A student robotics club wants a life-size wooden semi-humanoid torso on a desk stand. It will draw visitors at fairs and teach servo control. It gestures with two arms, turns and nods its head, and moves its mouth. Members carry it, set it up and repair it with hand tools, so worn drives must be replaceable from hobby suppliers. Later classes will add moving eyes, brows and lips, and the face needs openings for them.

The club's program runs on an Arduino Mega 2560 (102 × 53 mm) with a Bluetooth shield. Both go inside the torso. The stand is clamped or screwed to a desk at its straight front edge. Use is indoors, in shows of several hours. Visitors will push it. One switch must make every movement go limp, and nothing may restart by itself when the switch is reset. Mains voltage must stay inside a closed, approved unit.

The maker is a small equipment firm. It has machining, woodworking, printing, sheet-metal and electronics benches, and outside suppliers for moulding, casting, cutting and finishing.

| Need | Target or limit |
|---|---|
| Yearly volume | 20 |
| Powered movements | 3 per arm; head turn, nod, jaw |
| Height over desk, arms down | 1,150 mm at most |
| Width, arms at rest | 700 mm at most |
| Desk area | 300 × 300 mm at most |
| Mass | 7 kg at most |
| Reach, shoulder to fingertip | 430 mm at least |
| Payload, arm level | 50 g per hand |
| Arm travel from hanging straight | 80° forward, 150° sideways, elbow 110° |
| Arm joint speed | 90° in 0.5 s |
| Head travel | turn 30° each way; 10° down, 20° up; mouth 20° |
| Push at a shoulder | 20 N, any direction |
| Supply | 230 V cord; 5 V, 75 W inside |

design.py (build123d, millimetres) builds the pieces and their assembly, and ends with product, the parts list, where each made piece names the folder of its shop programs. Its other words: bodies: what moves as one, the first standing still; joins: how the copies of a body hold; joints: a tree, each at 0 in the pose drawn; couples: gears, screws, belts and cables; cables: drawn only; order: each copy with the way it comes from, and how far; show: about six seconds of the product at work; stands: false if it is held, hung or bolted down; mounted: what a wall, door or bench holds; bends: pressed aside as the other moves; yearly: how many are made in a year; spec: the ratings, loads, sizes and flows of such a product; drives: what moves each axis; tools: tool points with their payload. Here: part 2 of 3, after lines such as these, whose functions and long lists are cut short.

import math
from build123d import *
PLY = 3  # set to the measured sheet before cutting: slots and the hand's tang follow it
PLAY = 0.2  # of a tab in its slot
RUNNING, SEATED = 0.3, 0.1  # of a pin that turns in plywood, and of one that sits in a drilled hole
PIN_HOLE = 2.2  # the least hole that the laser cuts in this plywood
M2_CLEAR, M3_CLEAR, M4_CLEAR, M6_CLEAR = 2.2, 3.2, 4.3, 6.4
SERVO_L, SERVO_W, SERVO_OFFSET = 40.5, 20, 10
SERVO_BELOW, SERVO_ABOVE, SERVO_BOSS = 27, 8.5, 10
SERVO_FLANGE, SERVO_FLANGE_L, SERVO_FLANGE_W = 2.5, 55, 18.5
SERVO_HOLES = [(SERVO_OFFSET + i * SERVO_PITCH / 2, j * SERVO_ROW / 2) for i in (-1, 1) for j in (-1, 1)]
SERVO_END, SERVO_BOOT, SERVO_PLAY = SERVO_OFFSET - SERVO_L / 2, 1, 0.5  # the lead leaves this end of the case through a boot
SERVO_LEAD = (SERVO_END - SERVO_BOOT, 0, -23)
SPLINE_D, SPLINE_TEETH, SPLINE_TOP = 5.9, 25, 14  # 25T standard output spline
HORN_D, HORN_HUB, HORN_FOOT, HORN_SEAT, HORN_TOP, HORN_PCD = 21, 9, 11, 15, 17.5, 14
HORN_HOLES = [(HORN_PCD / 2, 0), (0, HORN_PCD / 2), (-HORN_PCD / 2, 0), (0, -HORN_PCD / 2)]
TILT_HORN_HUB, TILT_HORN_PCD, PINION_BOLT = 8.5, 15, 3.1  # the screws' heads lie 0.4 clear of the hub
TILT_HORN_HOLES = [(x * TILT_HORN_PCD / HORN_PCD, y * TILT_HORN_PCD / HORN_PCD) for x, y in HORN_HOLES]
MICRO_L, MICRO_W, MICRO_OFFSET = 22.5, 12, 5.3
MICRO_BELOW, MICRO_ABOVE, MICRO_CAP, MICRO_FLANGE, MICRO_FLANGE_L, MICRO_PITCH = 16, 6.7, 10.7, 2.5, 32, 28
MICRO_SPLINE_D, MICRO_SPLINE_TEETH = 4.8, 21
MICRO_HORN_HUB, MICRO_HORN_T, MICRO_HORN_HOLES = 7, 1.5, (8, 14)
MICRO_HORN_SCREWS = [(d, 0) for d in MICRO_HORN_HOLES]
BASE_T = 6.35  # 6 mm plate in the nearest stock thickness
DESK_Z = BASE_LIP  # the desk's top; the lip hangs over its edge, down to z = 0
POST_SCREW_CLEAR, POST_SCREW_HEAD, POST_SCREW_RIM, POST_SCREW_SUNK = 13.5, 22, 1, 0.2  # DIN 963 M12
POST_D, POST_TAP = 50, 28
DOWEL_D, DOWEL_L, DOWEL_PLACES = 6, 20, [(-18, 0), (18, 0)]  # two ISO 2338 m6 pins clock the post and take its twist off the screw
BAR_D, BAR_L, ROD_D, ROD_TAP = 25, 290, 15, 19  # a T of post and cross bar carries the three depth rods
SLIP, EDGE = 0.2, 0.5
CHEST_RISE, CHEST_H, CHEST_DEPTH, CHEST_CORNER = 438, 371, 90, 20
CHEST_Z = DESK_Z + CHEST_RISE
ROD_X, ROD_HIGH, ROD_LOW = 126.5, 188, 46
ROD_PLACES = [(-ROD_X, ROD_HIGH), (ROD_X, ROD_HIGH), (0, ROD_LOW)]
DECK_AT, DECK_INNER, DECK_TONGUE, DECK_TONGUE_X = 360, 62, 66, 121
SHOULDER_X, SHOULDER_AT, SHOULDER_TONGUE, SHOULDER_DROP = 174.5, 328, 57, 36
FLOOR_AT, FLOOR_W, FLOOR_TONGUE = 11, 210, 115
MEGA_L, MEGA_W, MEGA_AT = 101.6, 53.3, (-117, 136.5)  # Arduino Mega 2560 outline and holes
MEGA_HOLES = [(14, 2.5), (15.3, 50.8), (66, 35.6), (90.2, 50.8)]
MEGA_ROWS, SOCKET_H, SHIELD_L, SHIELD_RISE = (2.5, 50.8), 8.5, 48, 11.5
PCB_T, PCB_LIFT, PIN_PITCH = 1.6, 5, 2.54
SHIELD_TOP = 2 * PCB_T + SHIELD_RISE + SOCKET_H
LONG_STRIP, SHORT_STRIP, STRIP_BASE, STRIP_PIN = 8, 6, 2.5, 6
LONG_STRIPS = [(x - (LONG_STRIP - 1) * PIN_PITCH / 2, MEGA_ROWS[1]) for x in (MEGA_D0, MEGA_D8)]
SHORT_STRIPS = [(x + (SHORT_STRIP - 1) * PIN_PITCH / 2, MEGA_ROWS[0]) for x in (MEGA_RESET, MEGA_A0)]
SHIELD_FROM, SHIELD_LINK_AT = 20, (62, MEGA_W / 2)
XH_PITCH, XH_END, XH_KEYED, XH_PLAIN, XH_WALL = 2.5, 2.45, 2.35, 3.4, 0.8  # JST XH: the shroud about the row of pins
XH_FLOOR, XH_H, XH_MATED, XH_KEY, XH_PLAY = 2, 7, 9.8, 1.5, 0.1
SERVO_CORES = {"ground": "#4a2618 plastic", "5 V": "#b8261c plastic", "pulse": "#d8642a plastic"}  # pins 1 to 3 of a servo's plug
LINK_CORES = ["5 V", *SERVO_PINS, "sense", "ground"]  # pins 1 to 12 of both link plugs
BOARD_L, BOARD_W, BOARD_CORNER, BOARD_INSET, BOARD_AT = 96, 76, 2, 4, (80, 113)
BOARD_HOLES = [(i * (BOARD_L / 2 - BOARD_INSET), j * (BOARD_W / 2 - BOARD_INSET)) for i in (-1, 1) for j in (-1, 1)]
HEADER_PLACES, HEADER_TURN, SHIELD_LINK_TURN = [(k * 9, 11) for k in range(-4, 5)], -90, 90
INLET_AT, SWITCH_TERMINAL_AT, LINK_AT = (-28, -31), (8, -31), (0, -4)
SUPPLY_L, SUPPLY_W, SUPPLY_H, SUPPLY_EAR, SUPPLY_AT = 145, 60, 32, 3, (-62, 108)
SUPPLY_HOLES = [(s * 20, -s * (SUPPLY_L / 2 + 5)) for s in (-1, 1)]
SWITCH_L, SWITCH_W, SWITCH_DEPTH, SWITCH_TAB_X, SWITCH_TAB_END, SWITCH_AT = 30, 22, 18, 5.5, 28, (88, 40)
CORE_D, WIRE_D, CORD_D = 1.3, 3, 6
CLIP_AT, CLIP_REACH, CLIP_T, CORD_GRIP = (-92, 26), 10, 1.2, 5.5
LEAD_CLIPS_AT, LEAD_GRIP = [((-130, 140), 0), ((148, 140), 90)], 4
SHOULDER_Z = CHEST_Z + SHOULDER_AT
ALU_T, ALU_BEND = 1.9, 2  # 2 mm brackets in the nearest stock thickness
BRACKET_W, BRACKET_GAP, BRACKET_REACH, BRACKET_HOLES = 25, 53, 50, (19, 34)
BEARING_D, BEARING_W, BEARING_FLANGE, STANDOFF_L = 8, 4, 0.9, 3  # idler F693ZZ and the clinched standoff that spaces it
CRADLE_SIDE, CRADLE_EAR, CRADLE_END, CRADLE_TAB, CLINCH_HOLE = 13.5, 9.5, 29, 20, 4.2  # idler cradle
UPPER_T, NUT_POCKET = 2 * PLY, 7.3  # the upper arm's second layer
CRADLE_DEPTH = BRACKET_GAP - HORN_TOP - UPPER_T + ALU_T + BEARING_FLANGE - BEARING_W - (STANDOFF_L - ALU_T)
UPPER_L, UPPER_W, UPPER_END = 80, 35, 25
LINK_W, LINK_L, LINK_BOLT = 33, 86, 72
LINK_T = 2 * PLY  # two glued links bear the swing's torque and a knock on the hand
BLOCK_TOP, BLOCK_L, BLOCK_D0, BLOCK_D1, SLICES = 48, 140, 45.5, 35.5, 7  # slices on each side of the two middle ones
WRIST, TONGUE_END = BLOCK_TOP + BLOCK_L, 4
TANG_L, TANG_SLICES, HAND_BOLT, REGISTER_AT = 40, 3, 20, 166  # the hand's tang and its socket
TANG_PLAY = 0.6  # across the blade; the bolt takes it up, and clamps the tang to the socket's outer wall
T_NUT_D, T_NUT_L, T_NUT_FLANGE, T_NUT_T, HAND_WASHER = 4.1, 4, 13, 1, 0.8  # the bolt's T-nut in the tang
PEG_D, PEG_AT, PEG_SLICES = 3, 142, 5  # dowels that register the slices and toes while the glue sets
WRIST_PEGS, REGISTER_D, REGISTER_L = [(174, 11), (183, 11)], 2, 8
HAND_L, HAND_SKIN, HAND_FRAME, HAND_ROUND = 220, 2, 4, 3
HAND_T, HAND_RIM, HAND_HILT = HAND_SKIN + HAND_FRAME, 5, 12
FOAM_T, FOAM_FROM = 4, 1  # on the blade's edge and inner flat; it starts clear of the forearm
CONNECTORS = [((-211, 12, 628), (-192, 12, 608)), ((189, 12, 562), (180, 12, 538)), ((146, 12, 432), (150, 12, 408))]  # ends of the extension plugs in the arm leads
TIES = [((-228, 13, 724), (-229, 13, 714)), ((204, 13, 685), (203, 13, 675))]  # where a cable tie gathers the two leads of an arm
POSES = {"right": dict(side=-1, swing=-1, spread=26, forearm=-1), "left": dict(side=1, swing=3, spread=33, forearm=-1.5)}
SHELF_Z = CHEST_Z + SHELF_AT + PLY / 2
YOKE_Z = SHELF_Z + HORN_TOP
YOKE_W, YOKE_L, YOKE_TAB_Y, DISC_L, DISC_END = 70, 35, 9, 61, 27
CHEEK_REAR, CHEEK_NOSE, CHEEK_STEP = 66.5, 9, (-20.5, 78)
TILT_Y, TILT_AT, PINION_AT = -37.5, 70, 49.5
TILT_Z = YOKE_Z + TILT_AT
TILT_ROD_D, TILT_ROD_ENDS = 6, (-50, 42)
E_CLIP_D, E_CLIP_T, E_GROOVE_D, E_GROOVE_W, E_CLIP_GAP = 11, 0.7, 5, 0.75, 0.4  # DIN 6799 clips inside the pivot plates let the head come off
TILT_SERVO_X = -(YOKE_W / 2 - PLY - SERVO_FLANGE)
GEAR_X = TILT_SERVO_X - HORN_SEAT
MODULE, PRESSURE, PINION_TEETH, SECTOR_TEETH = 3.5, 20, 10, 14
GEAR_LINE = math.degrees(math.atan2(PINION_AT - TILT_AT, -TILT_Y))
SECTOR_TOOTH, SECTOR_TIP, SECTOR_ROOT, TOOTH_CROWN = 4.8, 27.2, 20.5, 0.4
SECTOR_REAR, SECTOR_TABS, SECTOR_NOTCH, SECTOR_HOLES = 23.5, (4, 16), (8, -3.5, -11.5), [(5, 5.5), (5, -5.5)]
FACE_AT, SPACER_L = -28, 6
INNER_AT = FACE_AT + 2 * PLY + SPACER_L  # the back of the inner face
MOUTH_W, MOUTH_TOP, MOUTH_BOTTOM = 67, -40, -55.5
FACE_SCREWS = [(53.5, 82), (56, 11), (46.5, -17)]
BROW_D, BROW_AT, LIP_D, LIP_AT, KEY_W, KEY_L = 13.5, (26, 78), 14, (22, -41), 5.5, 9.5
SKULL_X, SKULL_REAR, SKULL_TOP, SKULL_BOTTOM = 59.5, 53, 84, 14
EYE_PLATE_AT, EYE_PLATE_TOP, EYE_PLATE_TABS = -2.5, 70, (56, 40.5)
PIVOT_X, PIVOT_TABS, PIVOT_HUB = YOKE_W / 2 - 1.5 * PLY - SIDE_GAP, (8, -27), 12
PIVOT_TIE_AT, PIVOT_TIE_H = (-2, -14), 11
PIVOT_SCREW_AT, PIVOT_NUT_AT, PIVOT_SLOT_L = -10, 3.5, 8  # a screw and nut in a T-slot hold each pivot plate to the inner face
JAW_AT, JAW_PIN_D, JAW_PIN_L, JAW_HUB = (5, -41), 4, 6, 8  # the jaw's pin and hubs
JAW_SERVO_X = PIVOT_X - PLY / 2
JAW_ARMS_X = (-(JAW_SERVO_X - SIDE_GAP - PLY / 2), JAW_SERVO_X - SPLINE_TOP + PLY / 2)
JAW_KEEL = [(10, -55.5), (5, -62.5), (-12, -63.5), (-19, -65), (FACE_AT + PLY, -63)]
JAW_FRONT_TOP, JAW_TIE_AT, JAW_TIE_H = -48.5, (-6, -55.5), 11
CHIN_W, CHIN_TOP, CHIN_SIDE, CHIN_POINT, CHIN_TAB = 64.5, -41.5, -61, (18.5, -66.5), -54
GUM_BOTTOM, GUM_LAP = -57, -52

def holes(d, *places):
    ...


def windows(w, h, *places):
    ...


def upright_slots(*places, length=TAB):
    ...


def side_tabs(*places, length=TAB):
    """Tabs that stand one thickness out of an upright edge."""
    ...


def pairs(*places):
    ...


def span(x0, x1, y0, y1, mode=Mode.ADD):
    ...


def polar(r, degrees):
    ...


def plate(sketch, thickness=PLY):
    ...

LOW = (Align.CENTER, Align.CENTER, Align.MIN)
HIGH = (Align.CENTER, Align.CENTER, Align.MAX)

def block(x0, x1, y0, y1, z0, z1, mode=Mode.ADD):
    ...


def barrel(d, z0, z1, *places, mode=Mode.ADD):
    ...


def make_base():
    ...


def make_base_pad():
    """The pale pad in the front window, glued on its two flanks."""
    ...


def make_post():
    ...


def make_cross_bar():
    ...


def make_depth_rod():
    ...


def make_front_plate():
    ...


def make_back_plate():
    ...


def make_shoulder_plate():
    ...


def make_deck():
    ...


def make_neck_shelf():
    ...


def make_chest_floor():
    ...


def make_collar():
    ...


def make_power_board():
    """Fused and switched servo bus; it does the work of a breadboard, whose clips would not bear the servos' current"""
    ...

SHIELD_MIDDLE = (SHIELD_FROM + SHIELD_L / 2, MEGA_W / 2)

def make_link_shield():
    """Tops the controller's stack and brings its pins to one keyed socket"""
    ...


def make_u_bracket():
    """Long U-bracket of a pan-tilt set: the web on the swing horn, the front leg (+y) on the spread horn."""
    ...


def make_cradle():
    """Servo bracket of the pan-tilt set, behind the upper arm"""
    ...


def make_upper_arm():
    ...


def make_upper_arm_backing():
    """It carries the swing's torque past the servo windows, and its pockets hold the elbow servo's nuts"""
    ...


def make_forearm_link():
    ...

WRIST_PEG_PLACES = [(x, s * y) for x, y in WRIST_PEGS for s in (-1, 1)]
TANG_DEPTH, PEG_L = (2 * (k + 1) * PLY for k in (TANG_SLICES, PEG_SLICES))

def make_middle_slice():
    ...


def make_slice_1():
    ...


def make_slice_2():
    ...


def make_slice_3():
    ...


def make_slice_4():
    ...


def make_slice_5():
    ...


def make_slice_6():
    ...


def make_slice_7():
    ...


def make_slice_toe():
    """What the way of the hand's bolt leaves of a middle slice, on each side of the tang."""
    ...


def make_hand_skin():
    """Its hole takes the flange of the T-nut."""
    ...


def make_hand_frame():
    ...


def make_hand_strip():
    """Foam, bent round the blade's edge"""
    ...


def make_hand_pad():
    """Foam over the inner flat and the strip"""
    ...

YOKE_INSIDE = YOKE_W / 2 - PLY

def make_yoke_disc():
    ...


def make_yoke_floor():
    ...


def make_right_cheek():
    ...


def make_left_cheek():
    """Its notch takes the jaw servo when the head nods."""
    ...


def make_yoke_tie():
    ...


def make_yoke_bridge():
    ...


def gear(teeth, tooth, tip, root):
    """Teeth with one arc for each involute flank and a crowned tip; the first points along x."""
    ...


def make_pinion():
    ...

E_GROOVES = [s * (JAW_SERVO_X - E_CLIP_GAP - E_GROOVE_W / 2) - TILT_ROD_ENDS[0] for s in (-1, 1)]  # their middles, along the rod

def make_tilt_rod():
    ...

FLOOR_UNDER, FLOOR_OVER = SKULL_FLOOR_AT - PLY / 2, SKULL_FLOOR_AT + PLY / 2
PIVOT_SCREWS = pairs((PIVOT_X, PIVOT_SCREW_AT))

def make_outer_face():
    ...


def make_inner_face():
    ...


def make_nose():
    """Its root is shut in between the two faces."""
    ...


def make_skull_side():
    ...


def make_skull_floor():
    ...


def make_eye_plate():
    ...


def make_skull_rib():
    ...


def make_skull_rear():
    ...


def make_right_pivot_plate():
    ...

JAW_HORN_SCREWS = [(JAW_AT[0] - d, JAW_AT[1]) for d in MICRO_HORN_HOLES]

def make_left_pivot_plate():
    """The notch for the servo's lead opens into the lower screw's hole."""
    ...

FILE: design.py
def make_pivot_tie():
    with BuildSketch() as sketch:
        Rectangle(2 * JAW_SERVO_X, PIVOT_TIE_H)
        side_tabs(*pairs((JAW_SERVO_X, 0)))
    return plate(sketch.sketch)


def make_tilt_sector():
    depth, top, bottom = SECTOR_NOTCH
    with BuildSketch() as sketch:
        add(gear(SECTOR_TEETH, SECTOR_TOOTH, SECTOR_TIP, SECTOR_ROOT), rotation=GEAR_LINE)
        Polygon(polar(SECTOR_ROOT, 17), (SECTOR_REAR, 13), (SECTOR_REAR, FLOOR_UNDER), (INNER_AT, FLOOR_UNDER), (INNER_AT, 0), align=None)
        span(INNER_AT, 2 * SECTOR_TIP, -2 * SECTOR_TIP, FLOOR_UNDER, Mode.INTERSECT)
        span(INNER_AT, INNER_AT + depth, bottom, top, Mode.SUBTRACT)
        span(INNER_AT, INNER_AT + PLY + 0.3, -SECTOR_TIP, bottom, Mode.SUBTRACT)  # room for a spacer's nut
        side_tabs(*[(INNER_AT, h) for h in SECTOR_TABS])
        holes(TILT_ROD_D + SEATED, (0, 0))
        holes(2.8, *SECTOR_HOLES)
    return plate(sketch.sketch)


def jaw_arm():
    nose = [(FACE_AT + PLY, JAW_FRONT_TOP), (INNER_AT + 0.1, JAW_FRONT_TOP), (INNER_AT + 3, JAW_AT[1] + 4), (JAW_AT[0], JAW_AT[1] + JAW_HUB)]
    heel = Vector(JAW_AT) + Vector(polar(JAW_HUB, -20))
    with BuildSketch() as sketch:
        with BuildLine():
            Polyline(heel, *JAW_KEEL[:3])
            ThreePointArc(*JAW_KEEL[2:])
            Polyline(JAW_KEEL[-1], *nose)
            ThreePointArc(nose[-1], (JAW_AT[0] + JAW_HUB, JAW_AT[1]), heel)
        make_face()
        side_tabs((FACE_AT + PLY, CHIN_TAB))
        span(INNER_AT - PLY - 0.1, INNER_AT + 0.1, GUM_LAP, JAW_FRONT_TOP, Mode.SUBTRACT)
        upright_slots(JAW_TIE_AT)
    return sketch.sketch


def make_right_jaw_arm():
    with BuildSketch() as sketch:
        add(jaw_arm())
        holes(JAW_PIN_D + SEATED, JAW_AT)
    return plate(sketch.sketch)


def make_left_jaw_arm():
    with BuildSketch() as sketch:
        add(jaw_arm())
        holes(MICRO_HORN_HUB + PLAY, JAW_AT)
        holes(M2_CLEAR, *JAW_HORN_SCREWS)
    return plate(sketch.sketch)


def make_jaw_tie():
    inside = (JAW_ARMS_X[0] + PLY / 2, JAW_ARMS_X[1] - PLY / 2)
    with BuildSketch() as sketch:
        span(*inside, -JAW_TIE_H / 2, JAW_TIE_H / 2)
        side_tabs(*[(x, 0) for x in inside])
    return plate(sketch.sketch)


def make_chin():
    edge = [CHIN_POINT, (CHIN_W / 2, CHIN_SIDE), (CHIN_W / 2, CHIN_TOP)]
    with BuildSketch() as sketch:
        Polygon(*edge, *[(-x, y) for x, y in edge[::-1]], align=None)
        holes(LIP_D, *pairs(LIP_AT))
        holes(PIN_HOLE, (0, CHIN_TOP - 2.5))
        upright_slots(*[(x, CHIN_TAB) for x in JAW_ARMS_X])
    return plate(sketch.sketch)


def make_inner_chin():
    """The chin's second layer, halved over the jaw arms."""
    with BuildSketch() as sketch:
        span(-MOUTH_W / 2, MOUTH_W / 2, GUM_BOTTOM, CHIN_TOP)
        holes(LIP_D, *pairs(LIP_AT))
        for x in JAW_ARMS_X:
            span(x - (PLY + PLAY) / 2, x + (PLY + PLAY) / 2, GUM_BOTTOM, GUM_LAP, Mode.SUBTRACT)
    return plate(sketch.sketch)


# ---- Bought units
def spline(d, teeth):
    with BuildSketch() as sketch:
        Polygon(*[polar(d / 2 - 0.3 * (k % 2), 180 * k / teeth) for k in range(2 * teeth)], align=None)
    return sketch.sketch


def output_shaft(d, teeth, cap, screw, mode=Mode.ADD, play=0):
    """A servo's last gear and splined shaft, or with play the room for them."""
    barrel(d + 3 + play, cap - 6 - play / 2, cap - 3 + play / 2, mode=mode)
    barrel(d + play, cap - 3, cap + 0.3, mode=mode)
    if mode == Mode.ADD:
        extrude(Plane.XY.offset(cap + 0.3) * spline(d, teeth), amount=SPLINE_TOP - cap - 0.3)
        barrel(screw, SPLINE_TOP - 6.5, SPLINE_TOP, mode=Mode.SUBTRACT)


def case_screws(d, sunk, floor, *places):
    """Cross-recessed heads, sunk in the bottom of a servo's case."""
    barrel(d + 0.4, floor, floor + sunk, *places, mode=Mode.SUBTRACT)
    barrel(d, floor + 0.1, floor + sunk, *places)
    with Locations(*[(x, y, floor) for x, y in places]):
        for turn in (0, 90):
            Box(0.6 * d, 0.15 * d, sunk / 2, rotation=(0, 0, turn), align=LOW, mode=Mode.SUBTRACT)


def case_seams(length, width, middle, *heights):
    """Where the three parts of a servo's case meet."""
    with BuildSketch() as sketch:
        with Locations((middle, 0)):
            Rectangle(length + 1, width + 1)
            RectangleRounded(length - 0.5, width - 0.5, 1, mode=Mode.SUBTRACT)
    for z in heights:
        extrude(Plane.XY.offset(z) * sketch.sketch, amount=0.3, dir=(0, 0, 1), mode=Mode.SUBTRACT)


def make_servo_case():
    with BuildPart() as part:
        with BuildSketch(Plane.XY.offset(-SERVO_BELOW)):
            with Locations((SERVO_OFFSET, 0)):
                RectangleRounded(SERVO_L, SERVO_W, 1.2)
        extrude(amount=SERVO_BELOW + SERVO_ABOVE)
        chamfer(part.edges().group_by(Axis.Z)[-1], 0.8)
        block(SERVO_LEAD[0], SERVO_END, -2.4, 2.4, SERVO_LEAD[2] - 1.5, SERVO_LEAD[2] + 1.5)
        case_seams(SERVO_L, SERVO_W, SERVO_OFFSET, 6 - SERVO_BELOW, -4)
        with BuildSketch():
            with Locations((SERVO_OFFSET, 0)):
                RectangleRounded(SERVO_FLANGE_L, SERVO_FLANGE_W, 1.5)
            holes(M4_CLEAR, *SERVO_HOLES)
            windows(4, 2.4, *[(x + math.copysign(2, x), y) for x, y in SERVO_HOLES])  # the holes open to the flange's ends
        extrude(amount=SERVO_FLANGE)
        barrel(13, SERVO_ABOVE, SERVO_BOSS)
        block(9, 25, -7, 7, SERVO_ABOVE - 0.2, SERVO_ABOVE, Mode.SUBTRACT)
        case_screws(3.2, 1.5, -SERVO_BELOW, *[(SERVO_OFFSET + i * 17.3, j * 7) for i in (-1, 1) for j in (-1, 1)])
        output_shaft(SPLINE_D, SPLINE_TEETH, SERVO_BOSS, 3, Mode.SUBTRACT, 0.1)
    return part.part


def make_servo_output():
    with BuildPart() as part:
        output_shaft(SPLINE_D, SPLINE_TEETH, SERVO_BOSS, 3)
    return part.part


def disc_horn(hub, hole, places):
    with BuildPart() as part:
        barrel(hub, HORN_FOOT, HORN_SEAT)
        barrel(HORN_D, HORN_SEAT, HORN_TOP)
        extrude(Plane.XY.offset(HORN_FOOT) * spline(SPLINE_D + 0.02, SPLINE_TEETH), amount=SPLINE_TOP - HORN_FOOT, mode=Mode.SUBTRACT)
        barrel(M3_CLEAR, SPLINE_TOP, HORN_SEAT, mode=Mode.SUBTRACT)
        barrel(6, HORN_SEAT, HORN_TOP, mode=Mode.SUBTRACT)
        barrel(hole, HORN_SEAT, HORN_TOP, *places, mode=Mode.SUBTRACT)
    return part.part


def make_horn():
    return disc_horn(HORN_HUB, 3, HORN_HOLES)  # M3


def make_tilt_horn():
    """The neck servo's own nylon horn, with plain holes for the pinion's bolts."""
    return disc_horn(TILT_HORN_HUB, PINION_BOLT, TILT_HORN_HOLES)


def make_micro_case():
    with BuildPart() as part:
        with BuildSketch(Plane.XY.offset(-MICRO_BELOW)):
            with Locations((MICRO_OFFSET, 0)):
                RectangleRounded(MICRO_L, MICRO_W, 0.8)
        extrude(amount=MICRO_BELOW + MICRO_ABOVE)
        case_seams(MICRO_L, MICRO_W, MICRO_OFFSET, 4 - MICRO_BELOW, -1.5)
        with BuildSketch():
            with Locations((MICRO_OFFSET, 0)):
                RectangleRounded(MICRO_FLANGE_L, MICRO_W - 0.4, 0.8)
                holes(2.3, *pairs((MICRO_PITCH / 2, 0)))
        extrude(amount=MICRO_FLANGE)
        barrel(MICRO_W - 0.6, MICRO_ABOVE, MICRO_CAP)
        barrel(5.5, MICRO_ABOVE, MICRO_CAP, (6, 0))
        case_screws(2, 0.8, -MICRO_BELOW, *[(MICRO_OFFSET + i * 9.4, j * 4.2) for i in (-1, 1) for j in (-1, 1)])
        output_shaft(MICRO_SPLINE_D, MICRO_SPLINE_TEETH, MICRO_CAP, 2, Mode.SUBTRACT, 0.1)
    return part.part


def make_micro_output():
    with BuildPart() as part:
        output_shaft(MICRO_SPLINE_D, MICRO_SPLINE_TEETH, MICRO_CAP, 2)
    return part.part


def make_micro_horn():
    foot = MICRO_CAP + 0.5
    with BuildPart() as part:
        barrel(MICRO_HORN_HUB, foot, SPLINE_TOP + MICRO_HORN_T)
        with BuildSketch(Plane.XY.offset(SPLINE_TOP)):
            SlotCenterPoint((MICRO_HORN_HOLES[-1] / 2, 0), (0, 0), 5.5)
            holes(M2_CLEAR, *MICRO_HORN_SCREWS)
        extrude(amount=MICRO_HORN_T)
        extrude(Plane.XY.offset(foot) * spline(MICRO_SPLINE_D + 0.02, MICRO_SPLINE_TEETH), amount=SPLINE_TOP - foot, mode=Mode.SUBTRACT)
        barrel(2.2, SPLINE_TOP, SPLINE_TOP + MICRO_HORN_T, mode=Mode.SUBTRACT)
    return part.part


def make_bearing_outer():
    """The flange lies on z = 0."""
    with BuildPart() as part:
        barrel(BEARING_D, BEARING_FLANGE - BEARING_W, 0)
        barrel(BEARING_D + 1.5, 0, BEARING_FLANGE)
        barrel(5.1, -BEARING_W, BEARING_W, mode=Mode.SUBTRACT)
        for z in (BEARING_FLANGE - BEARING_W, BEARING_FLANGE - 0.3):  # the shields lie below the rings' faces
            barrel(6.8, z, z + 0.3, mode=Mode.SUBTRACT)
    return part.part


def make_bearing_inner():
    with BuildPart() as part:
        barrel(5, BEARING_FLANGE - BEARING_W, BEARING_FLANGE)
        barrel(3.02, -BEARING_W, BEARING_W, mode=Mode.SUBTRACT)
    return part.part


def pin_row(count, pitch, x=0, y=0):
    """Pin 1 first, toward -x."""
    return [(x + (k - (count - 1) / 2) * pitch, y) for k in range(count)]


SHIELD_PINS = [pin for count, places in ((LONG_STRIP, LONG_STRIPS), (SHORT_STRIP, SHORT_STRIPS)) for at in places for pin in pin_row(count, PIN_PITCH, *at)]


def make_controller():
    with BuildPart() as part:
        block(0, MEGA_L, 0, MEGA_W, 0, PCB_T)
        block(-6, 10, 32, 44, PCB_T, PCB_T + 11)  # USB
        block(-2, 10, 3.5, 12.5, PCB_T, PCB_T + 11)  # power jack
        block(72, 86, 18, 32, PCB_T, PCB_T + 1)
        block(94, 99, 6, 48, PCB_T, PCB_T + SOCKET_H)
        for y in MEGA_ROWS:
            block(20, 86, y - PIN_PITCH / 2, y + PIN_PITCH / 2, PCB_T, PCB_T + SOCKET_H)
            block(22, 18 + SHIELD_L, y - 0.3, y + 0.3, PCB_T + 2, PCB_T + SOCKET_H, Mode.SUBTRACT)
        barrel(M3_CLEAR, 0, PCB_T, *MEGA_HOLES, mode=Mode.SUBTRACT)
    return part.part


def make_shield():
    top = PCB_T + SHIELD_RISE
    with BuildPart() as part:
        block(SHIELD_FROM, SHIELD_FROM + SHIELD_L, 0, MEGA_W, top, top + PCB_T)
        block(26, 53, 20, 33, top + PCB_T, top + PCB_T + 2.5)  # radio module
        for y in MEGA_ROWS:
            block(22, 18 + SHIELD_L, y - 0.32, y + 0.32, PCB_T + 3, top)
            block(21, 19 + SHIELD_L, y - PIN_PITCH / 2, y + PIN_PITCH / 2, PCB_T + SOCKET_H, SHIELD_TOP)
        with Locations(*[(x, y, SHIELD_TOP) for x, y in SHIELD_PINS]):
            Box(0.6, 0.6, STRIP_PIN + 0.5, align=HIGH, mode=Mode.SUBTRACT)
    return part.part


def make_supply():
    with BuildPart() as part:
        with BuildSketch():
            RectangleRounded(SUPPLY_W, SUPPLY_L, 4)
        extrude(amount=SUPPLY_H)
        fillet(part.edges().group_by(Axis.Z)[-1], 2)
        with BuildSketch():
            for x, y in SUPPLY_HOLES:
                SlotCenterPoint((x, y * 0.9), (x, y), 9)
            holes(3.6, *SUPPLY_HOLES)
        extrude(amount=SUPPLY_EAR)
    return part.part


def make_switch():
    """Snap-in rocker: the panel's face is z = 0."""
    x, y = SWITCH_L / 2, SWITCH_W / 2
    with BuildPart() as part:
        block(-x, x, -y, y, -SWITCH_DEPTH, 0)
        block(-x - 1.5, x + 1.5, -y - 1.5, y + 1.5, 0, 2)
        for tab in (-SWITCH_TAB_X, SWITCH_TAB_X):
            block(tab - 0.4, tab + 0.4, -3.15, 3.15, -SWITCH_TAB_END, -SWITCH_DEPTH)
        with BuildSketch(Plane.XZ):
            Polygon((3 - x, 2), (x - 3, 2), (x - 3, 7), (0, 4), (3 - x, 4), align=None)
            Polygon((-x, -12), (x, -12), (x + 0.5, -PLY), (-x - 0.5, -PLY), align=None)
        extrude(amount=y - 2.5, both=True)
    return part.part


def make_xh_header(count):
    """Shrouded header; the two slots in its +y wall take the plug's ribs, so that the plug goes in one way only."""
    pins = pin_row(count, XH_PITCH)
    end = pins[-1][0] + XH_END
    with BuildPart() as part:
        block(-end, end, -XH_PLAIN, XH_KEYED, 0, XH_H)
        block(XH_WALL - end, end - XH_WALL, XH_WALL - XH_PLAIN, XH_KEYED - XH_WALL, XH_FLOOR, XH_H, Mode.SUBTRACT)
        for x, _ in (pins[0], pins[-1]):
            block(x - XH_KEY / 2, x + XH_KEY / 2, 0, XH_KEYED, XH_FLOOR, XH_H, Mode.SUBTRACT)
        barrel(0.8, XH_FLOOR, XH_H - 0.7, *pins)
    return part.part


def make_xh_plug(count):
    """In its header's frame."""
    pins, inset = pin_row(count, XH_PITCH), XH_WALL + XH_PLAY
    end = pins[-1][0] + XH_END
    with BuildPart() as part:
        block(inset - end, end - inset, inset - XH_PLAIN, XH_KEYED - inset, XH_FLOOR, XH_MATED)
        chamfer(part.edges().group_by(Axis.Z)[0], 0.4)
        block(-end, end, -XH_PLAIN, XH_KEYED - inset, XH_MATED - XH_WALL, XH_MATED)
        for x, _ in (pins[0], pins[-1]):
            block(x - XH_KEY / 2 + XH_PLAY, x + XH_KEY / 2 - XH_PLAY, 1, XH_KEYED, XH_FLOOR + 1, XH_MATED)
        barrel(0.76, XH_FLOOR, XH_H, *pins, mode=Mode.SUBTRACT)
    return part.part


def make_pin_strip(count):
    """It hangs under its board, pins down from z = 0."""
    with BuildPart() as part:
        Box(count * PIN_PITCH, PIN_PITCH, STRIP_BASE, align=LOW)
        with Locations(*pin_row(count, PIN_PITCH)):
            Box(0.64, 0.64, STRIP_PIN, align=HIGH)
    return part.part


def make_lead_tie():
    """A cable tie round two flat leads, its tail cut off."""
    with BuildPart() as part:
        with BuildSketch():
            RectangleRounded(3 * CORE_D + 2.6, 2 * CORE_D + 2.6, 1.4)
            span(2.5, 6.5, -2, 2)
            RectangleRounded(3 * CORE_D + 0.6, 2 * CORE_D + 0.6, 0.4, mode=Mode.SUBTRACT)
        extrude(amount=1.25, both=True)
    return part.part


def make_lead_connector():
    """A servo plug in the socket of its extension lead, as one piece with the cores running through"""
    with BuildPart() as part:
        block(-5.2, 5.2, -2.1, 2.1, -13, 6)
        block(-4, 4, -1.4, 1.4, 6, 13)
        block(-1.6 * CORE_D, 1.6 * CORE_D, -0.6 * CORE_D, 0.6 * CORE_D, -13, 13, Mode.SUBTRACT)
    return part.part


def make_p_clip(grip):
    with BuildPart() as part:
        with BuildSketch(Plane.YZ):
            with Locations((CLIP_REACH, grip / 2 + CLIP_T)):
                Circle(grip / 2 + CLIP_T)
            span(-4.5, CLIP_REACH, 0, 2 * CLIP_T)
            holes(grip, (CLIP_REACH, grip / 2 + CLIP_T))
        extrude(amount=4.5, both=True)
        barrel(M3_CLEAR, 0, 2 * CLIP_T, mode=Mode.SUBTRACT)
    return part.part


# ---- Standard parts
PAN_HEADS = {2: (4, 1.6), 3: (5.6, 2.4), 4: (8, 3.1), 6: (12, 4.6)}
NUTS = {2: (4, 1.6), 3: (5.5, 2.4), 4: (7, 3.2), 6: (10, 5.2)}
SQUARE_NUTS = {3: (5.5, 1.8), 4: (7, 2.2)}  # a slot, or a servo's case, keeps them from turning


def make_pan_screw(d, length):
    head, high = PAN_HEADS[d]
    with BuildPart() as part:
        barrel(head, 0, high)
        fillet(part.edges().group_by(Axis.Z)[-1], high / 2)
        barrel(d, -length, 0)
        for turn in (0, 90):
            with Locations((0, 0, high)):
                Box(head / 2, head / 8, high / 2, rotation=(0, 0, turn), align=HIGH, mode=Mode.SUBTRACT)
    return part.part


def make_socket_screw(d, length, head, high, key, edge):
    with BuildPart() as part:
        barrel(head, 0, high)
        fillet(part.edges().group_by(Axis.Z)[-1], edge)
        barrel(d, -length, 0)
        with BuildSketch(Plane.XY.offset(high)):
            RegularPolygon(key / 2, 6, major_radius=False)
        extrude(amount=-high * 0.6, mode=Mode.SUBTRACT)
    return part.part


def make_post_screw():
    with BuildPart() as part:
        with BuildSketch(Plane.XZ):
            Polygon((0, -30), (6, -30), (6, -6), (POST_SCREW_HEAD / 2, -POST_SCREW_RIM), (POST_SCREW_HEAD / 2, 0), (0, 0), align=None)
        revolve()
        Box(POST_SCREW_HEAD, 3, 2.4, align=HIGH, mode=Mode.SUBTRACT)
    return part.part


def make_nut(d):
    flats, high = NUTS[d]
    with BuildPart() as part:
        with BuildSketch():
            RegularPolygon(flats / 2, 6, major_radius=False)
            holes(d, (0, 0))
        extrude(amount=high)
    return part.part


def make_lock_nut(d, collar, high):
    with BuildPart() as part:
        add(make_nut(d))
        barrel(collar, NUTS[d][1], high)
        barrel(d, 0, high, mode=Mode.SUBTRACT)
    return part.part


def make_square_nut(d):
    flats, high = SQUARE_NUTS[d]
    with BuildSketch() as sketch:
        Rectangle(flats, flats)
        holes(d, (0, 0))
    return plate(sketch.sketch, high)


def make_t_nut():
    """The flange lies on z = 0; its prongs, which bite into the wood, are left off"""
    with BuildPart() as part:
        barrel(T_NUT_FLANGE, 0, T_NUT_T)
        barrel(T_NUT_D, -T_NUT_L, 0)
        barrel(3, -T_NUT_L, T_NUT_T, mode=Mode.SUBTRACT)
    return part.part


def make_dowel(d, length, lead):
    with BuildPart() as part:
        barrel(d, 0, length)
        chamfer(part.edges().filter_by(GeomType.CIRCLE), lead)
    return part.part


def make_e_clip():
    """DIN 6799, open toward -x."""
    with BuildSketch() as sketch:
        Circle(E_CLIP_D / 2)
        holes(E_GROOVE_D, (0, 0))
        Polygon((0, -2.05), (0, 2.05), (-2.5, 2.05), (-E_CLIP_D / 2, 3), (-E_CLIP_D / 2, -3), (-2.5, -2.05), align=None, mode=Mode.SUBTRACT)
    return plate(sketch.sketch, E_CLIP_T)


def make_ring(bore, outside, high):
    with BuildPart() as part:
        barrel(outside, 0, high)
        barrel(bore, 0, high, mode=Mode.SUBTRACT)
    return part.part


def make_face_spacer():
    with BuildPart() as part:
        with BuildSketch():
            RegularPolygon(4.7 / 2, 6, major_radius=False)
        extrude(amount=SPACER_L)
        barrel(3, -6, 0)
        barrel(3, SPACER_L - 4.5, SPACER_L, mode=Mode.SUBTRACT)
    return part.part


def make_jaw_pin():
    """Hollow, so that a driver reaches the horn's centre screw through it."""
    return make_ring(M3_CLEAR, JAW_PIN_D, JAW_PIN_L)


# ---- Places
def facing(point, way, across):
    return Location(Plane(point, x_dir=across, z_dir=way))


def front(y, x=0, z=0):
    """For a plate seen from the front; y is its rear face."""
    return facing((x, y, z), (0, -1, 0), (1, 0, 0))


def side(x, y=0, z=0):
    """For a plate seen from the side, drawn rearward and up; x is its middle."""
    return facing((x - PLY / 2, y, z), (1, 0, 0), (0, 1, 0))


def on(place, points, z):
    return [place * Pos(x, y, z) for x, y in points]


def under(place, points, z, turn=0):
    return [place * Pos(x, y, z) * Rot(180, 0, turn) for x, y in points]


def spot(place, x=0, y=0, z=0):
    return [round(v, 3) for v in (place * Pos(x, y, z)).position]


def way(place, x=0, y=0, z=1):
    return [round(v, 5) for v in (place * Pos(x, y, z)).position - place.position]


class Arm:
    """The frames of one arm, most with z along a servo's shaft and x along the arm."""

    def __init__(self, name, side, swing, spread, forearm):
        self.name, self.side = name, side
        root = (side * (SHOULDER_X + PLY / 2), 0, 0)
        swung = Pos(0, 0, SHOULDER_Z) * Rot(-swing, 0, 0)
        pivot = (root[0] + side * (HORN_TOP + BRACKET_REACH), HORN_TOP - BRACKET_GAP / 2, 0)
        self.swing_servo = Pos(0, 0, SHOULDER_Z) * facing(root, (side, 0, 0), (0, 1, 0))
        self.swing_horn = swung * facing(root, (side, 0, 0), (0, 0, side))
        self.spread_horn = swung * facing(pivot, (0, -1, 0), (0, 0, -1))
        self.upper = self.spread_horn * Rot(0, 0, side * spread)
        self.elbow_servo = self.upper * Pos(UPPER_L, 0, 0) * Rot(0, 0, 180)
        self.fore = self.upper * Pos(UPPER_L, 0, 0) * Rot(0, 0, side * (forearm - spread))
        self.cradle = self.upper * Pos(0, -CRADLE_SIDE - ALU_T, -UPPER_T - CRADLE_DEPTH / 2) * Rot(-90, 0, 0)
        self.bearing = self.spread_horn * Pos(0, 0, HORN_TOP - BRACKET_GAP - ALU_T) * Rot(180, 0, 0)
        self.core = self.fore * Pos(0, 0, HORN_TOP + LINK_T / 2)
        self.hand = self.core * Pos(WRIST, 0, 0) * Rot(90, 0, 0)
        self.blade = self.hand * Pos(0, 0, -side * TANG_PLAY / 2)
        self.bolt_head, self.bolt_nut = (self.hand * Pos(-HAND_BOLT, 0, 0) * Rot(90 + s * 90, 0, 0) for s in (side, -side))
        self.screws = SERVO_HOLES[::3] if side < 0 else SERVO_HOLES[1:3]  # in the upper arm, two of the four holes, crosswise

    def slices(self, k):
        """The front one, then the rear one."""
        return [self.core * Pos(0, 0, z * PLY) for z in (k, -k - 1)]


def along(a, b):
    """Midway between two points of a hanging lead, with z along it."""
    return DESK * facing((Vector(a) + Vector(b)) / 2, Vector(a) - Vector(b), Vector(0, 1, 0).cross(Vector(a) - Vector(b)))


RIGHT, LEFT = ARMS = [Arm(name, **pose) for name, pose in POSES.items()]
DESK = Pos(0, 0, DESK_Z)
FRONT_INSIDE, BACK_INSIDE = front(-CHEST_DEPTH / 2, z=CHEST_Z), front(CHEST_DEPTH / 2, z=CHEST_Z)
CONTROLLER = FRONT_INSIDE * Pos(*MEGA_AT, -PCB_LIFT) * Rot(180, 0, 0)
BOARD = BACK_INSIDE * Pos(*BOARD_AT, PCB_LIFT)
LINK_SHIELD = CONTROLLER * Pos(0, 0, SHIELD_TOP + STRIP_BASE)
SERVO_SOCKETS = [p * Rot(0, 0, HEADER_TURN) for p in on(BOARD, HEADER_PLACES, PCB_T)]
LINK_SOCKETS = [BOARD * Pos(*LINK_AT, PCB_T), LINK_SHIELD * Pos(*SHIELD_LINK_AT, PCB_T) * Rot(0, 0, SHIELD_LINK_TURN)]
SUPPLY = BACK_INSIDE * Pos(*SUPPLY_AT)
SWITCH = BACK_INSIDE * Pos(*SWITCH_AT, -PLY) * Rot(180, 0, 0)
CLIP = Pos(*CLIP_AT, CHEST_Z + FLOOR_AT + PLY / 2) * Rot(0, 0, 180)
LEAD_CLIPS = [BACK_INSIDE * Pos(*at) * Rot(0, 0, turn) for at, turn in LEAD_CLIPS_AT]
PAN_SERVO, YOKE, HEAD = Pos(0, 0, SHELF_Z), Pos(0, 0, YOKE_Z), Pos(0, TILT_Y, TILT_Z)
TILT_SERVO = facing((TILT_SERVO_X, 0, YOKE_Z + PINION_AT), (-1, 0, 0), (0, 0, -1))
TILT_HORN = facing((TILT_SERVO_X, 0, YOKE_Z + PINION_AT), (-1, 0, 0), (0, *polar(1, GEAR_LINE)))
JAW_SERVO = HEAD * facing((JAW_SERVO_X, *JAW_AT), (-1, 0, 0), (0, 0, 1))
TILT_ROD = HEAD * facing((TILT_ROD_ENDS[0], 0, 0), (1, 0, 0), (0, 1, 0))
JAW_HORN = JAW_SERVO * Rot(0, 0, -90)
INNER_FACE = HEAD * front(INNER_AT)
HORNS = [p for a in ARMS for p in (a.swing_horn, a.spread_horn, a.fore)] + [PAN_SERVO, TILT_HORN]
PAN_SCREWS, SPACER_PLACES = SERVO_HOLES[1:3], pairs(*FACE_SCREWS)
MICRO_SCREWS = [(MICRO_OFFSET + s * MICRO_PITCH / 2, 0) for s in (-1, 1)]
ROD_ENDS = [(FRONT_INSIDE * Pos(x, h, PLY), BACK_INSIDE * Pos(x, h, -PLY) * Rot(180, 0, 0)) for x, h in ROD_PLACES]

if __name__ == "__main__":
    servo_case, servo_output, horn = make_servo_case(), make_servo_output(), make_horn()

    depth_rod, shoulder_plate, deck, skull_side = make_depth_rod(), make_shoulder_plate(), make_deck(), make_skull_side()
    u_bracket, cradle, upper_arm, backing = make_u_bracket(), make_cradle(), make_upper_arm(), make_upper_arm_backing()
    link, hand_skin, hand_frame, toe = make_forearm_link(), make_hand_skin(), make_hand_frame(), make_slice_toe()
    hand_strip, hand_pad = make_hand_strip(), make_hand_pad()
    slices = [make() for make in (make_middle_slice, make_slice_1, make_slice_2, make_slice_3, make_slice_4, make_slice_5, make_slice_6, make_slice_7)]
    outer_ring, inner_ring, standoff, spacer = make_bearing_outer(), make_bearing_inner(), make_ring(3, CLINCH_HOLE, STANDOFF_L), make_face_spacer()
    header, link_header = (make_xh_header(len(cores)) for cores in (SERVO_CORES, LINK_CORES))
    plug, link_plug = (make_xh_plug(len(cores)) for cores in (SERVO_CORES, LINK_CORES))
    long_strip, short_strip = make_pin_strip(LONG_STRIP), make_pin_strip(SHORT_STRIP)
    connector, lead_clip, lead_tie = make_lead_connector(), make_p_clip(LEAD_GRIP), make_lead_tie()
    dowel, peg, wrist_peg, register_pin = (make_dowel(*size) for size in ((DOWEL_D, DOWEL_L, 0.6), (PEG_D, PEG_L, 0.3), (PEG_D, TANG_DEPTH, 0.3), (REGISTER_D, REGISTER_L, 0.3)))
    m3x6, m3x8, m3x10, m3x14, m3x45 = (make_pan_screw(3, length) for length in (6, 8, 10, 14, 45))
    m2x8, m2x12, m4x10, m4x14, m6x60 = (make_pan_screw(*size) for size in ((2, 8), (2, 12), (4, 10), (4, 14), (6, 60)))
    rod_screw, pinion_screw = make_socket_screw(4, 20, 7, 4, 3, 0.4), make_socket_screw(3, 8, 5.7, 1.65, 2, 1.3)
    m2_nut, m3_nut, m4_nut = (make_nut(d) for d in (2, 3, 4))
    m3_lock_nut, m6_lock_nut, t_nut, e_clip = make_lock_nut(3, 5.2, 4), make_lock_nut(6, 9.4, 7), make_t_nut(), make_e_clip()
    m3_square_nut, square_nut = make_square_nut(3), make_square_nut(4)
    rod_washer, board_spacer, hand_washer = make_ring(M4_CLEAR, 12, 1), make_ring(M3_CLEAR, 6, PCB_LIFT), make_ring(M3_CLEAR, 9, HAND_WASHER)
    assembly = Compound(children=[
        DESK * make_base(),  # Base-1
        DESK * make_base_pad(),  # Base pad-1
        *[p * dowel for p in on(DESK, DOWEL_PLACES, POST_SCREW_SUNK)],  # Post dowel
        DESK * Pos(0, 0, BASE_T) * make_post(),  # Post-1
        DESK * Pos(0, 0, POST_SCREW_SUNK) * Rot(180, 0, 0) * make_post_screw(),  # Post screw-1
        facing((0, 0, CHEST_Z + ROD_HIGH), (1, 0, 0), (0, 0, 1)) * make_cross_bar(),  # Cross bar-1
        *[p * depth_rod for p in on(BACK_INSIDE, ROD_PLACES, 0)],  # Depth rod
        *[ends[k] * rod_washer for k in (0, 1) for ends in ROD_ENDS],  # Rod washer
        *[ends[k] * Pos(0, 0, 1) * rod_screw for k in (0, 1) for ends in ROD_ENDS],  # Rod screw
        *[facing((s * BAR_L / 2, 0, CHEST_Z + ROD_HIGH), (s, 0, 0), (0, 0, 1)) * rod_screw for s in (-1, 1)],  # Bar screw
        facing((POST_D / 2, 0, CHEST_Z + ROD_LOW), (1, 0, 0), (0, 0, 1)) * make_pan_screw(4, POST_D),  # Cross screw-1
        FRONT_INSIDE * make_front_plate(),  # Front plate-1
        BACK_INSIDE * Pos(0, 0, -PLY) * make_back_plate(),  # Back plate-1
        *[side(a.side * SHOULDER_X, z=SHOULDER_Z) * shoulder_plate for a in ARMS],  # Shoulder plate
        *[Rot(0, 0, turn) * Pos(DECK_TONGUE_X, 0, CHEST_Z + DECK_AT - PLY / 2) * deck for turn in (180, 0)],  # Deck
        Pos(0, 0, SHELF_Z - PLY) * make_neck_shelf(),  # Neck shelf-1
        Pos(0, 0, CHEST_Z + FLOOR_AT - PLY / 2) * make_chest_floor(),  # Chest floor-1
        FRONT_INSIDE * Pos(0, CHEST_H, PLY) * make_collar(),  # Collar-1
        CONTROLLER * make_controller(),  # Controller-1
        CONTROLLER * make_shield(),  # Bluetooth shield-1
        BOARD * make_power_board(),  # Power board-1
        *[p * board_spacer for p in on(CONTROLLER, MEGA_HOLES, -PCB_LIFT) + on(BOARD, BOARD_HOLES, -PCB_LIFT)],  # Board spacer
        *[p * m2x12 for p in under(CONTROLLER, MEGA_HOLES, -PCB_LIFT - PLY)],  # Controller screw
        *[p * m2_nut for p in on(CONTROLLER, MEGA_HOLES, PCB_T)],  # Controller nut
        *[p * m3x14 for p in on(BOARD, BOARD_HOLES, PCB_T)],  # Board screw
        *[p * m3_nut for p in under(BOARD, BOARD_HOLES, -PCB_LIFT - PLY)],  # Board nut
        LINK_SHIELD * Pos(*SHIELD_MIDDLE) * make_link_shield(),  # Link shield-1
        *[p * long_strip for p in on(CONTROLLER, LONG_STRIPS, SHIELD_TOP)],  # Long pin strip
        *[p * short_strip for p in on(CONTROLLER, SHORT_STRIPS, SHIELD_TOP)],  # Short pin strip
        *[p * header for p in SERVO_SOCKETS],  # Servo header
        *[p * plug for p in SERVO_SOCKETS],  # Servo plug
        *[p * link_header for p in LINK_SOCKETS],  # Link header
        *[p * link_plug for p in LINK_SOCKETS],  # Link plug
        SUPPLY * make_supply(),  # Supply-1
        SWITCH * make_switch(),  # Stop switch-1
        *[along(*ends) * connector for ends in CONNECTORS],  # Lead connector
        *[along(*ends) * lead_tie for ends in TIES],  # Lead tie
        CLIP * make_p_clip(CORD_GRIP),  # Cord clip-1
        *[p * lead_clip for p in LEAD_CLIPS],  # Lead clip
        *[p * Pos(0, 0, 2 * CLIP_T) * m3x10 for p in (CLIP, *LEAD_CLIPS)],  # Clip screw
        *[p * Pos(0, 0, -PLY) * Rot(180, 0, 0) * m3_nut for p in (CLIP, *LEAD_CLIPS)],  # Clip nut
        *[p * m3x10 for p in on(SUPPLY, SUPPLY_HOLES, SUPPLY_EAR)],  # Supply screw
        *[p * m3_nut for p in under(SUPPLY, SUPPLY_HOLES, -PLY)],  # Supply nut
        *[p * servo_case for a in ARMS for p in (a.swing_servo, a.upper, a.elbow_servo)],  # Arm servo
        *[p * servo_output for p in HORNS[:6]],  # Arm servo shaft
        *[p * servo_case for p in (PAN_SERVO, TILT_SERVO)],  # Neck servo
        *[p * servo_output for p in HORNS[6:]],  # Neck servo shaft
        *[p * horn for p in HORNS[:7]],  # Horn
        TILT_HORN * make_tilt_horn(),  # Tilt horn-1
        *[p * Pos(0, 0, HORN_SEAT) * m3x6 for p in HORNS],  # Centre screw
        *[p * m4x10 for a in ARMS for p in on(a.swing_servo, SERVO_HOLES, SERVO_FLANGE)],  # Servo screw
        *[p * m4x10 for a in ARMS for p in on(a.elbow_servo, a.screws, SERVO_FLANGE)],  # Servo screw
        *[p * m4x10 for p in on(TILT_SERVO, SERVO_HOLES, SERVO_FLANGE + PLY) + on(PAN_SERVO, PAN_SCREWS, SERVO_FLANGE)],  # Servo screw
        *[p * square_nut for a in ARMS for p in under(a.swing_servo, SERVO_HOLES, -PLY)],  # Swing servo nut
        *[p * m4_nut for a in ARMS for p in under(a.elbow_servo, a.screws, -PLY)],  # Servo nut
        *[p * m4_nut for p in under(PAN_SERVO, PAN_SCREWS, -PLY, 90)],  # Servo nut
        *[p * square_nut for p in under(TILT_SERVO, SERVO_HOLES, 0)],  # Tilt servo nut
        *[a.swing_horn * Pos(0, 0, HORN_TOP) * u_bracket for a in ARMS],  # U-bracket
        *[p * m3x6 for a in ARMS for place in (a.swing_horn, a.spread_horn) for p in on(place, HORN_HOLES, HORN_TOP + ALU_T)],  # Horn screw
        *[p * m3x10 for a in ARMS for p in on(a.fore, HORN_HOLES, HORN_TOP + LINK_T)],  # Link screw
        *[a.bearing * outer_ring for a in ARMS],  # Idler bearing outer
        *[a.bearing * inner_ring for a in ARMS],  # Idler bearing inner
        *[a.bearing * Pos(0, 0, BEARING_FLANGE) * m3x8 for a in ARMS],  # Idler screw
        *[a.cradle * cradle for a in ARMS],  # Cradle
        *[a.upper * Pos(0, 0, ALU_T - UPPER_T - CRADLE_DEPTH) * Rot(180, 0, 0) * standoff for a in ARMS],  # Idler nut
        *[p * m4x14 for a in ARMS for p in on(a.upper, a.screws, SERVO_FLANGE)],  # Cradle screw
        *[p * square_nut for a in ARMS for p in under(a.upper, a.screws, -UPPER_T - ALU_T)],  # Cradle nut
        *[a.upper * Pos(0, 0, -PLY) * upper_arm for a in ARMS],  # Upper arm
        *[a.upper * Pos(0, 0, -UPPER_T) * backing for a in ARMS],  # Upper arm backing
        *[p * link for a in ARMS for p in a.slices(0)],  # Forearm link
        *[p * slices[0] for a in ARMS for p in a.slices(0)],  # Middle slice
        *[p * slices[1] for a in ARMS for p in a.slices(1)],  # Slice 1
        *[p * slices[2] for a in ARMS for p in a.slices(2)],  # Slice 2
        *[p * slices[3] for a in ARMS for p in a.slices(3)],  # Slice 3
        *[p * slices[4] for a in ARMS for p in a.slices(4)],  # Slice 4
        *[p * slices[5] for a in ARMS for p in a.slices(5)],  # Slice 5
        *[p * slices[6] for a in ARMS for p in a.slices(6)],  # Slice 6
        *[p * slices[7] for a in ARMS for p in a.slices(7)],  # Slice 7
        *[p * flip * toe for a in ARMS for p in a.slices(0) for flip in (Location(), Pos(0, 0, PLY) * Rot(180, 0, 0))],  # Slice toe
        *[a.core * Pos(PEG_AT, 0, -PEG_L / 2) * peg for a in ARMS],  # Forearm dowel
        *[p * wrist_peg for a in ARMS for p in on(a.core, WRIST_PEG_PLACES, -TANG_DEPTH / 2)],  # Wrist dowel
        *[a.core * Rot(turn, 0, 0) * Pos(REGISTER_AT, 0, TANG_DEPTH / 2 + EDGE) * register_pin for a in ARMS for turn in (0, 180)],  # Register pin
        *[a.core * Pos(LINK_BOLT, 0, (SLICES + 1) * PLY) * m6x60 for a in ARMS],  # Forearm bolt
        *[p * m6_lock_nut for a in ARMS for p in under(a.core, [(LINK_BOLT, 0)], -(SLICES + 1) * PLY)],  # Forearm nut
        *[a.blade * Pos(0, 0, z) * hand_frame for a in ARMS for z in (0, -HAND_FRAME)],  # Hand frame
        *[a.blade * Pos(0, 0, z) * hand_skin for a in ARMS for z in (HAND_FRAME, -HAND_T)],  # Hand skin
        *[a.blade * Pos(0, 0, -HAND_T) * hand_strip for a in ARMS],  # Hand strip
        *[a.blade * Pos(0, 0, HAND_T if a.side > 0 else -HAND_T - FOAM_T) * hand_pad for a in ARMS],  # Hand pad
        *[a.bolt_nut * Pos(0, 0, HAND_FRAME - TANG_PLAY / 2) * t_nut for a in ARMS],  # Tang nut
        *[p * Pos(0, 0, BLOCK_D1 / 2) * hand_washer for a in ARMS for p in (a.bolt_head, a.bolt_nut)],  # Hand washer
        *[a.bolt_head * Pos(0, 0, BLOCK_D1 / 2 + HAND_WASHER) * m3x45 for a in ARMS],  # Hand bolt
        *[a.bolt_nut * Pos(0, 0, BLOCK_D1 / 2 + HAND_WASHER) * m3_lock_nut for a in ARMS],  # Hand nut
        YOKE * make_yoke_disc(),  # Yoke disc-1
        YOKE * Pos(0, 0, PLY) * make_yoke_floor(),  # Yoke floor-1
        *[p * m3x10 for p in on(YOKE, HORN_HOLES, 2 * PLY)],  # Yoke screw
        YOKE * side(-YOKE_INSIDE - PLY / 2) * make_right_cheek(),  # Right cheek-1
        YOKE * side(YOKE_INSIDE + PLY / 2) * make_left_cheek(),  # Left cheek-1
        YOKE * front(YOKE_L / 2 + PLY) * make_yoke_tie(),  # Yoke tie-1
        YOKE * front(CHEEK_STEP[0], z=TILT_AT + CHEEK_NOSE) * make_yoke_bridge(),  # Yoke bridge-1
        TILT_HORN * Pos(0, 0, HORN_SEAT - PLY) * make_pinion(),  # Pinion-1
        *[p * pinion_screw for p in under(TILT_HORN, TILT_HORN_HOLES, HORN_SEAT - PLY)],  # Pinion screw
        *[p * m3_nut for p in on(TILT_HORN, TILT_HORN_HOLES, HORN_TOP)],  # Pinion nut
        TILT_ROD * make_tilt_rod(),  # Tilt rod-1
        *[TILT_ROD * Pos(0, 0, z - E_CLIP_T / 2) * Rot(0, 0, 45) * e_clip for z in E_GROOVES],  # Tilt rod clip
        HEAD * front(FACE_AT + PLY) * make_outer_face(),  # Outer face-1
        INNER_FACE * make_inner_face(),  # Inner face-1
        *[p * spacer for p in on(INNER_FACE, SPACER_PLACES, PLY)],  # Face spacer
        *[p * m3x6 for p in on(INNER_FACE, SPACER_PLACES, 2 * PLY + SPACER_L)],  # Face screw
        *[p * m3_nut for p in under(INNER_FACE, SPACER_PLACES, 0)],  # Face nut
        HEAD * side(0) * make_nose(),  # Nose-1
        *[HEAD * side(s * SKULL_X) * skull_side for s in (-1, 1)],  # Skull side
        HEAD * Pos(0, 0, FLOOR_UNDER) * make_skull_floor(),  # Skull floor-1
        HEAD * front(EYE_PLATE_AT + PLY / 2) * make_eye_plate(),  # Eye plate-1
        HEAD * side(0) * make_skull_rib(),  # Skull rib-1
        HEAD * front(SKULL_REAR + PLY) * make_skull_rear(),  # Skull rear-1
        HEAD * side(-PIVOT_X) * make_right_pivot_plate(),  # Right pivot plate-1
        HEAD * side(PIVOT_X) * make_left_pivot_plate(),  # Left pivot plate-1
        *[p * m3x10 for p in on(INNER_FACE, PIVOT_SCREWS, PLY)],  # Pivot screw
        *[p * m3_square_nut for p in under(INNER_FACE, PIVOT_SCREWS, -PIVOT_NUT_AT)],  # Pivot nut
        HEAD * front(PIVOT_TIE_AT[0] + PLY / 2, z=PIVOT_TIE_AT[1]) * make_pivot_tie(),  # Pivot tie-1
        HEAD * side(GEAR_X + PLY / 2) * make_tilt_sector(),  # Tilt sector-1
        JAW_SERVO * make_micro_case(),  # Jaw servo-1
        JAW_HORN * make_micro_output(),  # Jaw servo shaft-1
        *[p * m2x8 for p in under(JAW_SERVO, MICRO_SCREWS, -PLY)],  # Jaw servo screw
        *[p * Rot(0, 0, 90) * m2_nut for p in on(JAW_SERVO, MICRO_SCREWS, MICRO_FLANGE)],  # Jaw servo nut
        JAW_HORN * make_micro_horn(),  # Jaw horn-1
        JAW_HORN * Pos(0, 0, SPLINE_TOP + MICRO_HORN_T) * make_pan_screw(2, 6),  # Jaw centre screw-1
        *[p * m2x8 for p in under(JAW_HORN, MICRO_HORN_SCREWS, SPLINE_TOP - PLY)],  # Jaw horn screw
        *[p * Rot(0, 0, 90) * m2_nut for p in on(JAW_HORN, MICRO_HORN_SCREWS, SPLINE_TOP + MICRO_HORN_T)],  # Jaw horn nut
        HEAD * side(JAW_ARMS_X[0]) * make_right_jaw_arm(),  # Right jaw arm-1
        HEAD * side(JAW_ARMS_X[1]) * make_left_jaw_arm(),  # Left jaw arm-1
        HEAD * facing((JAW_ARMS_X[0] + PLY / 2, *JAW_AT), (-1, 0, 0), (0, 1, 0)) * make_jaw_pin(),  # Jaw pin-1
        HEAD * front(JAW_TIE_AT[0] + PLY / 2, z=JAW_TIE_AT[1]) * make_jaw_tie(),  # Jaw tie-1
        HEAD * front(FACE_AT + PLY) * make_chin(),  # Chin-1
        INNER_FACE * make_inner_chin(),  # Inner chin-1
    ])


# ---- The product
def one(*names):
    return [f"{name}-1" for name in names]


def some(name, *numbers):
    return [f"{name}-{k}" for k in numbers]


def run(name, count, k=0):
    """The k-th run of so many copies."""
    return some(name, *range(k * count + 1, (k + 1) * count + 1))


def made(names, material, finish):
    return {name: {"folder": name.lower().replace(" ", "_").replace("-", "_"), "material": material, "finish": finish} for name in names}


def thread(d, pitch, z0, z1, x=0, y=0, male=False):
    return {"male": male, "d": d, "pitch": pitch, "from": [x, y, z0], "to": [x, y, z1]}


def put(copies, direction, travel=30):
    return {"put": copies, "from": direction, "travel": travel}


def back(direction):
    return [-v for v in direction]


X, Y, Z = [1, 0, 0], [0, 1, 0], [0, 0, 1]
SLICE_NAMES = [f"Slice {k}" for k in range(1, SLICES + 1)]
PIN_STRIPS = [*run("Long pin strip", 2), *run("Short pin strip", 2)]
ARM_SERVO = "standard hobby servo 5 V 19 kg cm, 180 degrees, metal gears, two ball bearings"
NECK_SERVO = "FS5106B hobby servo 5 V 5.5 kg cm, two ball bearings"
JAW_SERVO_NAME = "SG90 micro hobby servo 5 V 1.3 kg cm"
IDLER = "flanged ball bearing F693ZZ 3x8x4"
SHAFT_THREAD = [thread(3, 0.5, SPLINE_TOP, SPLINE_TOP - 6.5)]

PIECES = {
    **made(["Base"], "mild steel S235", "#55585f paint"),
    **made(["Post", "Cross bar", "Depth rod"], "PA6", "#e6e3da plastic"),
    **made(["Tilt rod"], "acetal (POM)", "white plastic"),
    **made(["Base pad"], "acrylic", "#e6e3da plastic"),
    **made(["U-bracket", "Cradle"], "aluminium 5052-H32", "black paint"),
    **made(["Collar"], "fabric", "#1f2430 fabric"),
    **made(["Power board", "Link shield"], "FR4", "green plastic"),
    **made(["Hand frame", "Hand skin"], "cedar", "pine"),
    **made(["Front plate", "Back plate", "Shoulder plate", "Deck", "Neck shelf", "Chest floor", "Upper arm", "Upper arm backing", "Forearm link", "Middle slice",
            *SLICE_NAMES, "Slice toe", "Yoke disc", "Yoke floor", "Right cheek", "Left cheek", "Yoke tie", "Yoke bridge", "Pinion", "Outer face", "Inner face",
            "Nose", "Skull side", "Skull floor", "Eye plate", "Skull rib", "Skull rear", "Right pivot plate", "Left pivot plate", "Pivot tie", "Tilt sector",
            "Right jaw arm", "Left jaw arm", "Jaw tie", "Chin", "Inner chin"], "plywood", "plywood"),
    "Arm servo": {"bought": ARM_SERVO, "finish": "black plastic", "material": "PA6-GF30", "grams": 57},
    "Arm servo shaft": {"bought": ARM_SERVO, "finish": "brass", "material": "brass C360", "grams": 2.5, "threads": SHAFT_THREAD},
    "Neck servo": {"bought": NECK_SERVO, "finish": "black plastic", "material": "ABS", "grams": 39},
    "Neck servo shaft": {"bought": NECK_SERVO, "finish": "white plastic", "material": "acetal (POM)", "grams": 1, "threads": SHAFT_THREAD},
    "Jaw servo": {"bought": JAW_SERVO_NAME, "finish": "#1c2f8c plastic", "material": "PC", "grams": 8.5},
    "Jaw servo shaft": {"bought": JAW_SERVO_NAME, "finish": "white plastic", "material": "acetal (POM)", "grams": 0.5, "threads": [thread(2, 0.4, SPLINE_TOP, SPLINE_TOP - 6.5)]},
    "Horn": {"bought": "25T disc servo horn, 4 x M3 on 14", "finish": "black paint", "material": "aluminium 6061-T6", "grams": 2.5,
             "threads": [thread(3, 0.5, HORN_TOP, HORN_SEAT, x, y) for x, y in HORN_HOLES]},
    "Tilt horn": {"bought": "25T round nylon servo horn, 4 holes of 3.1 on 15", "finish": "black plastic", "material": "PA6-GF30", "grams": 1.2},
    "Jaw horn": {"bought": "21T single-arm micro servo horn", "finish": "white plastic", "material": "PA6", "grams": 0.3},
    "Idler bearing outer": {"bought": IDLER, "finish": "steel", "material": "bearing steel 100Cr6", "grams": 0.6},
    "Idler bearing inner": {"bought": IDLER, "finish": "steel", "material": "bearing steel 100Cr6", "grams": 0.3},
    **{name: {"bought": f"DIN 562 M{d} square nut", "finish": "zinc steel", "material": "cold-heading steel C10C", "grams": grams, "threads": [thread(d, pitch, 0, SQUARE_NUTS[d][1])]}
       for name, d, pitch, grams in (("Cradle nut", 4, 0.7, 0.6), ("Swing servo nut", 4, 0.7, 0.6), ("Tilt servo nut", 4, 0.7, 0.6), ("Pivot nut", 3, 0.5, 0.3))},
    "Tang nut": {"bought": "M3 pronged T-nut for wood, flange 13, barrel 4.1 x 4", "finish": "zinc steel", "material": "steel DC01", "grams": 1.3, "threads": [thread(3, 0.5, -T_NUT_L, T_NUT_T)]},
    **{name: {"bought": f"beech dowel {d} x {length:g}", "finish": "beech", "material": "beech", "grams": grams}
       for name, d, length, grams in (("Forearm dowel", PEG_D, PEG_L, 0.18), ("Wrist dowel", PEG_D, TANG_DEPTH, 0.12), ("Register pin", REGISTER_D, REGISTER_L, 0.02))},
    "Controller": {"bought": "Arduino Mega 2560 controller board 5 V 0.5 W", "finish": "#14608c plastic", "material": "FR4", "grams": 37},
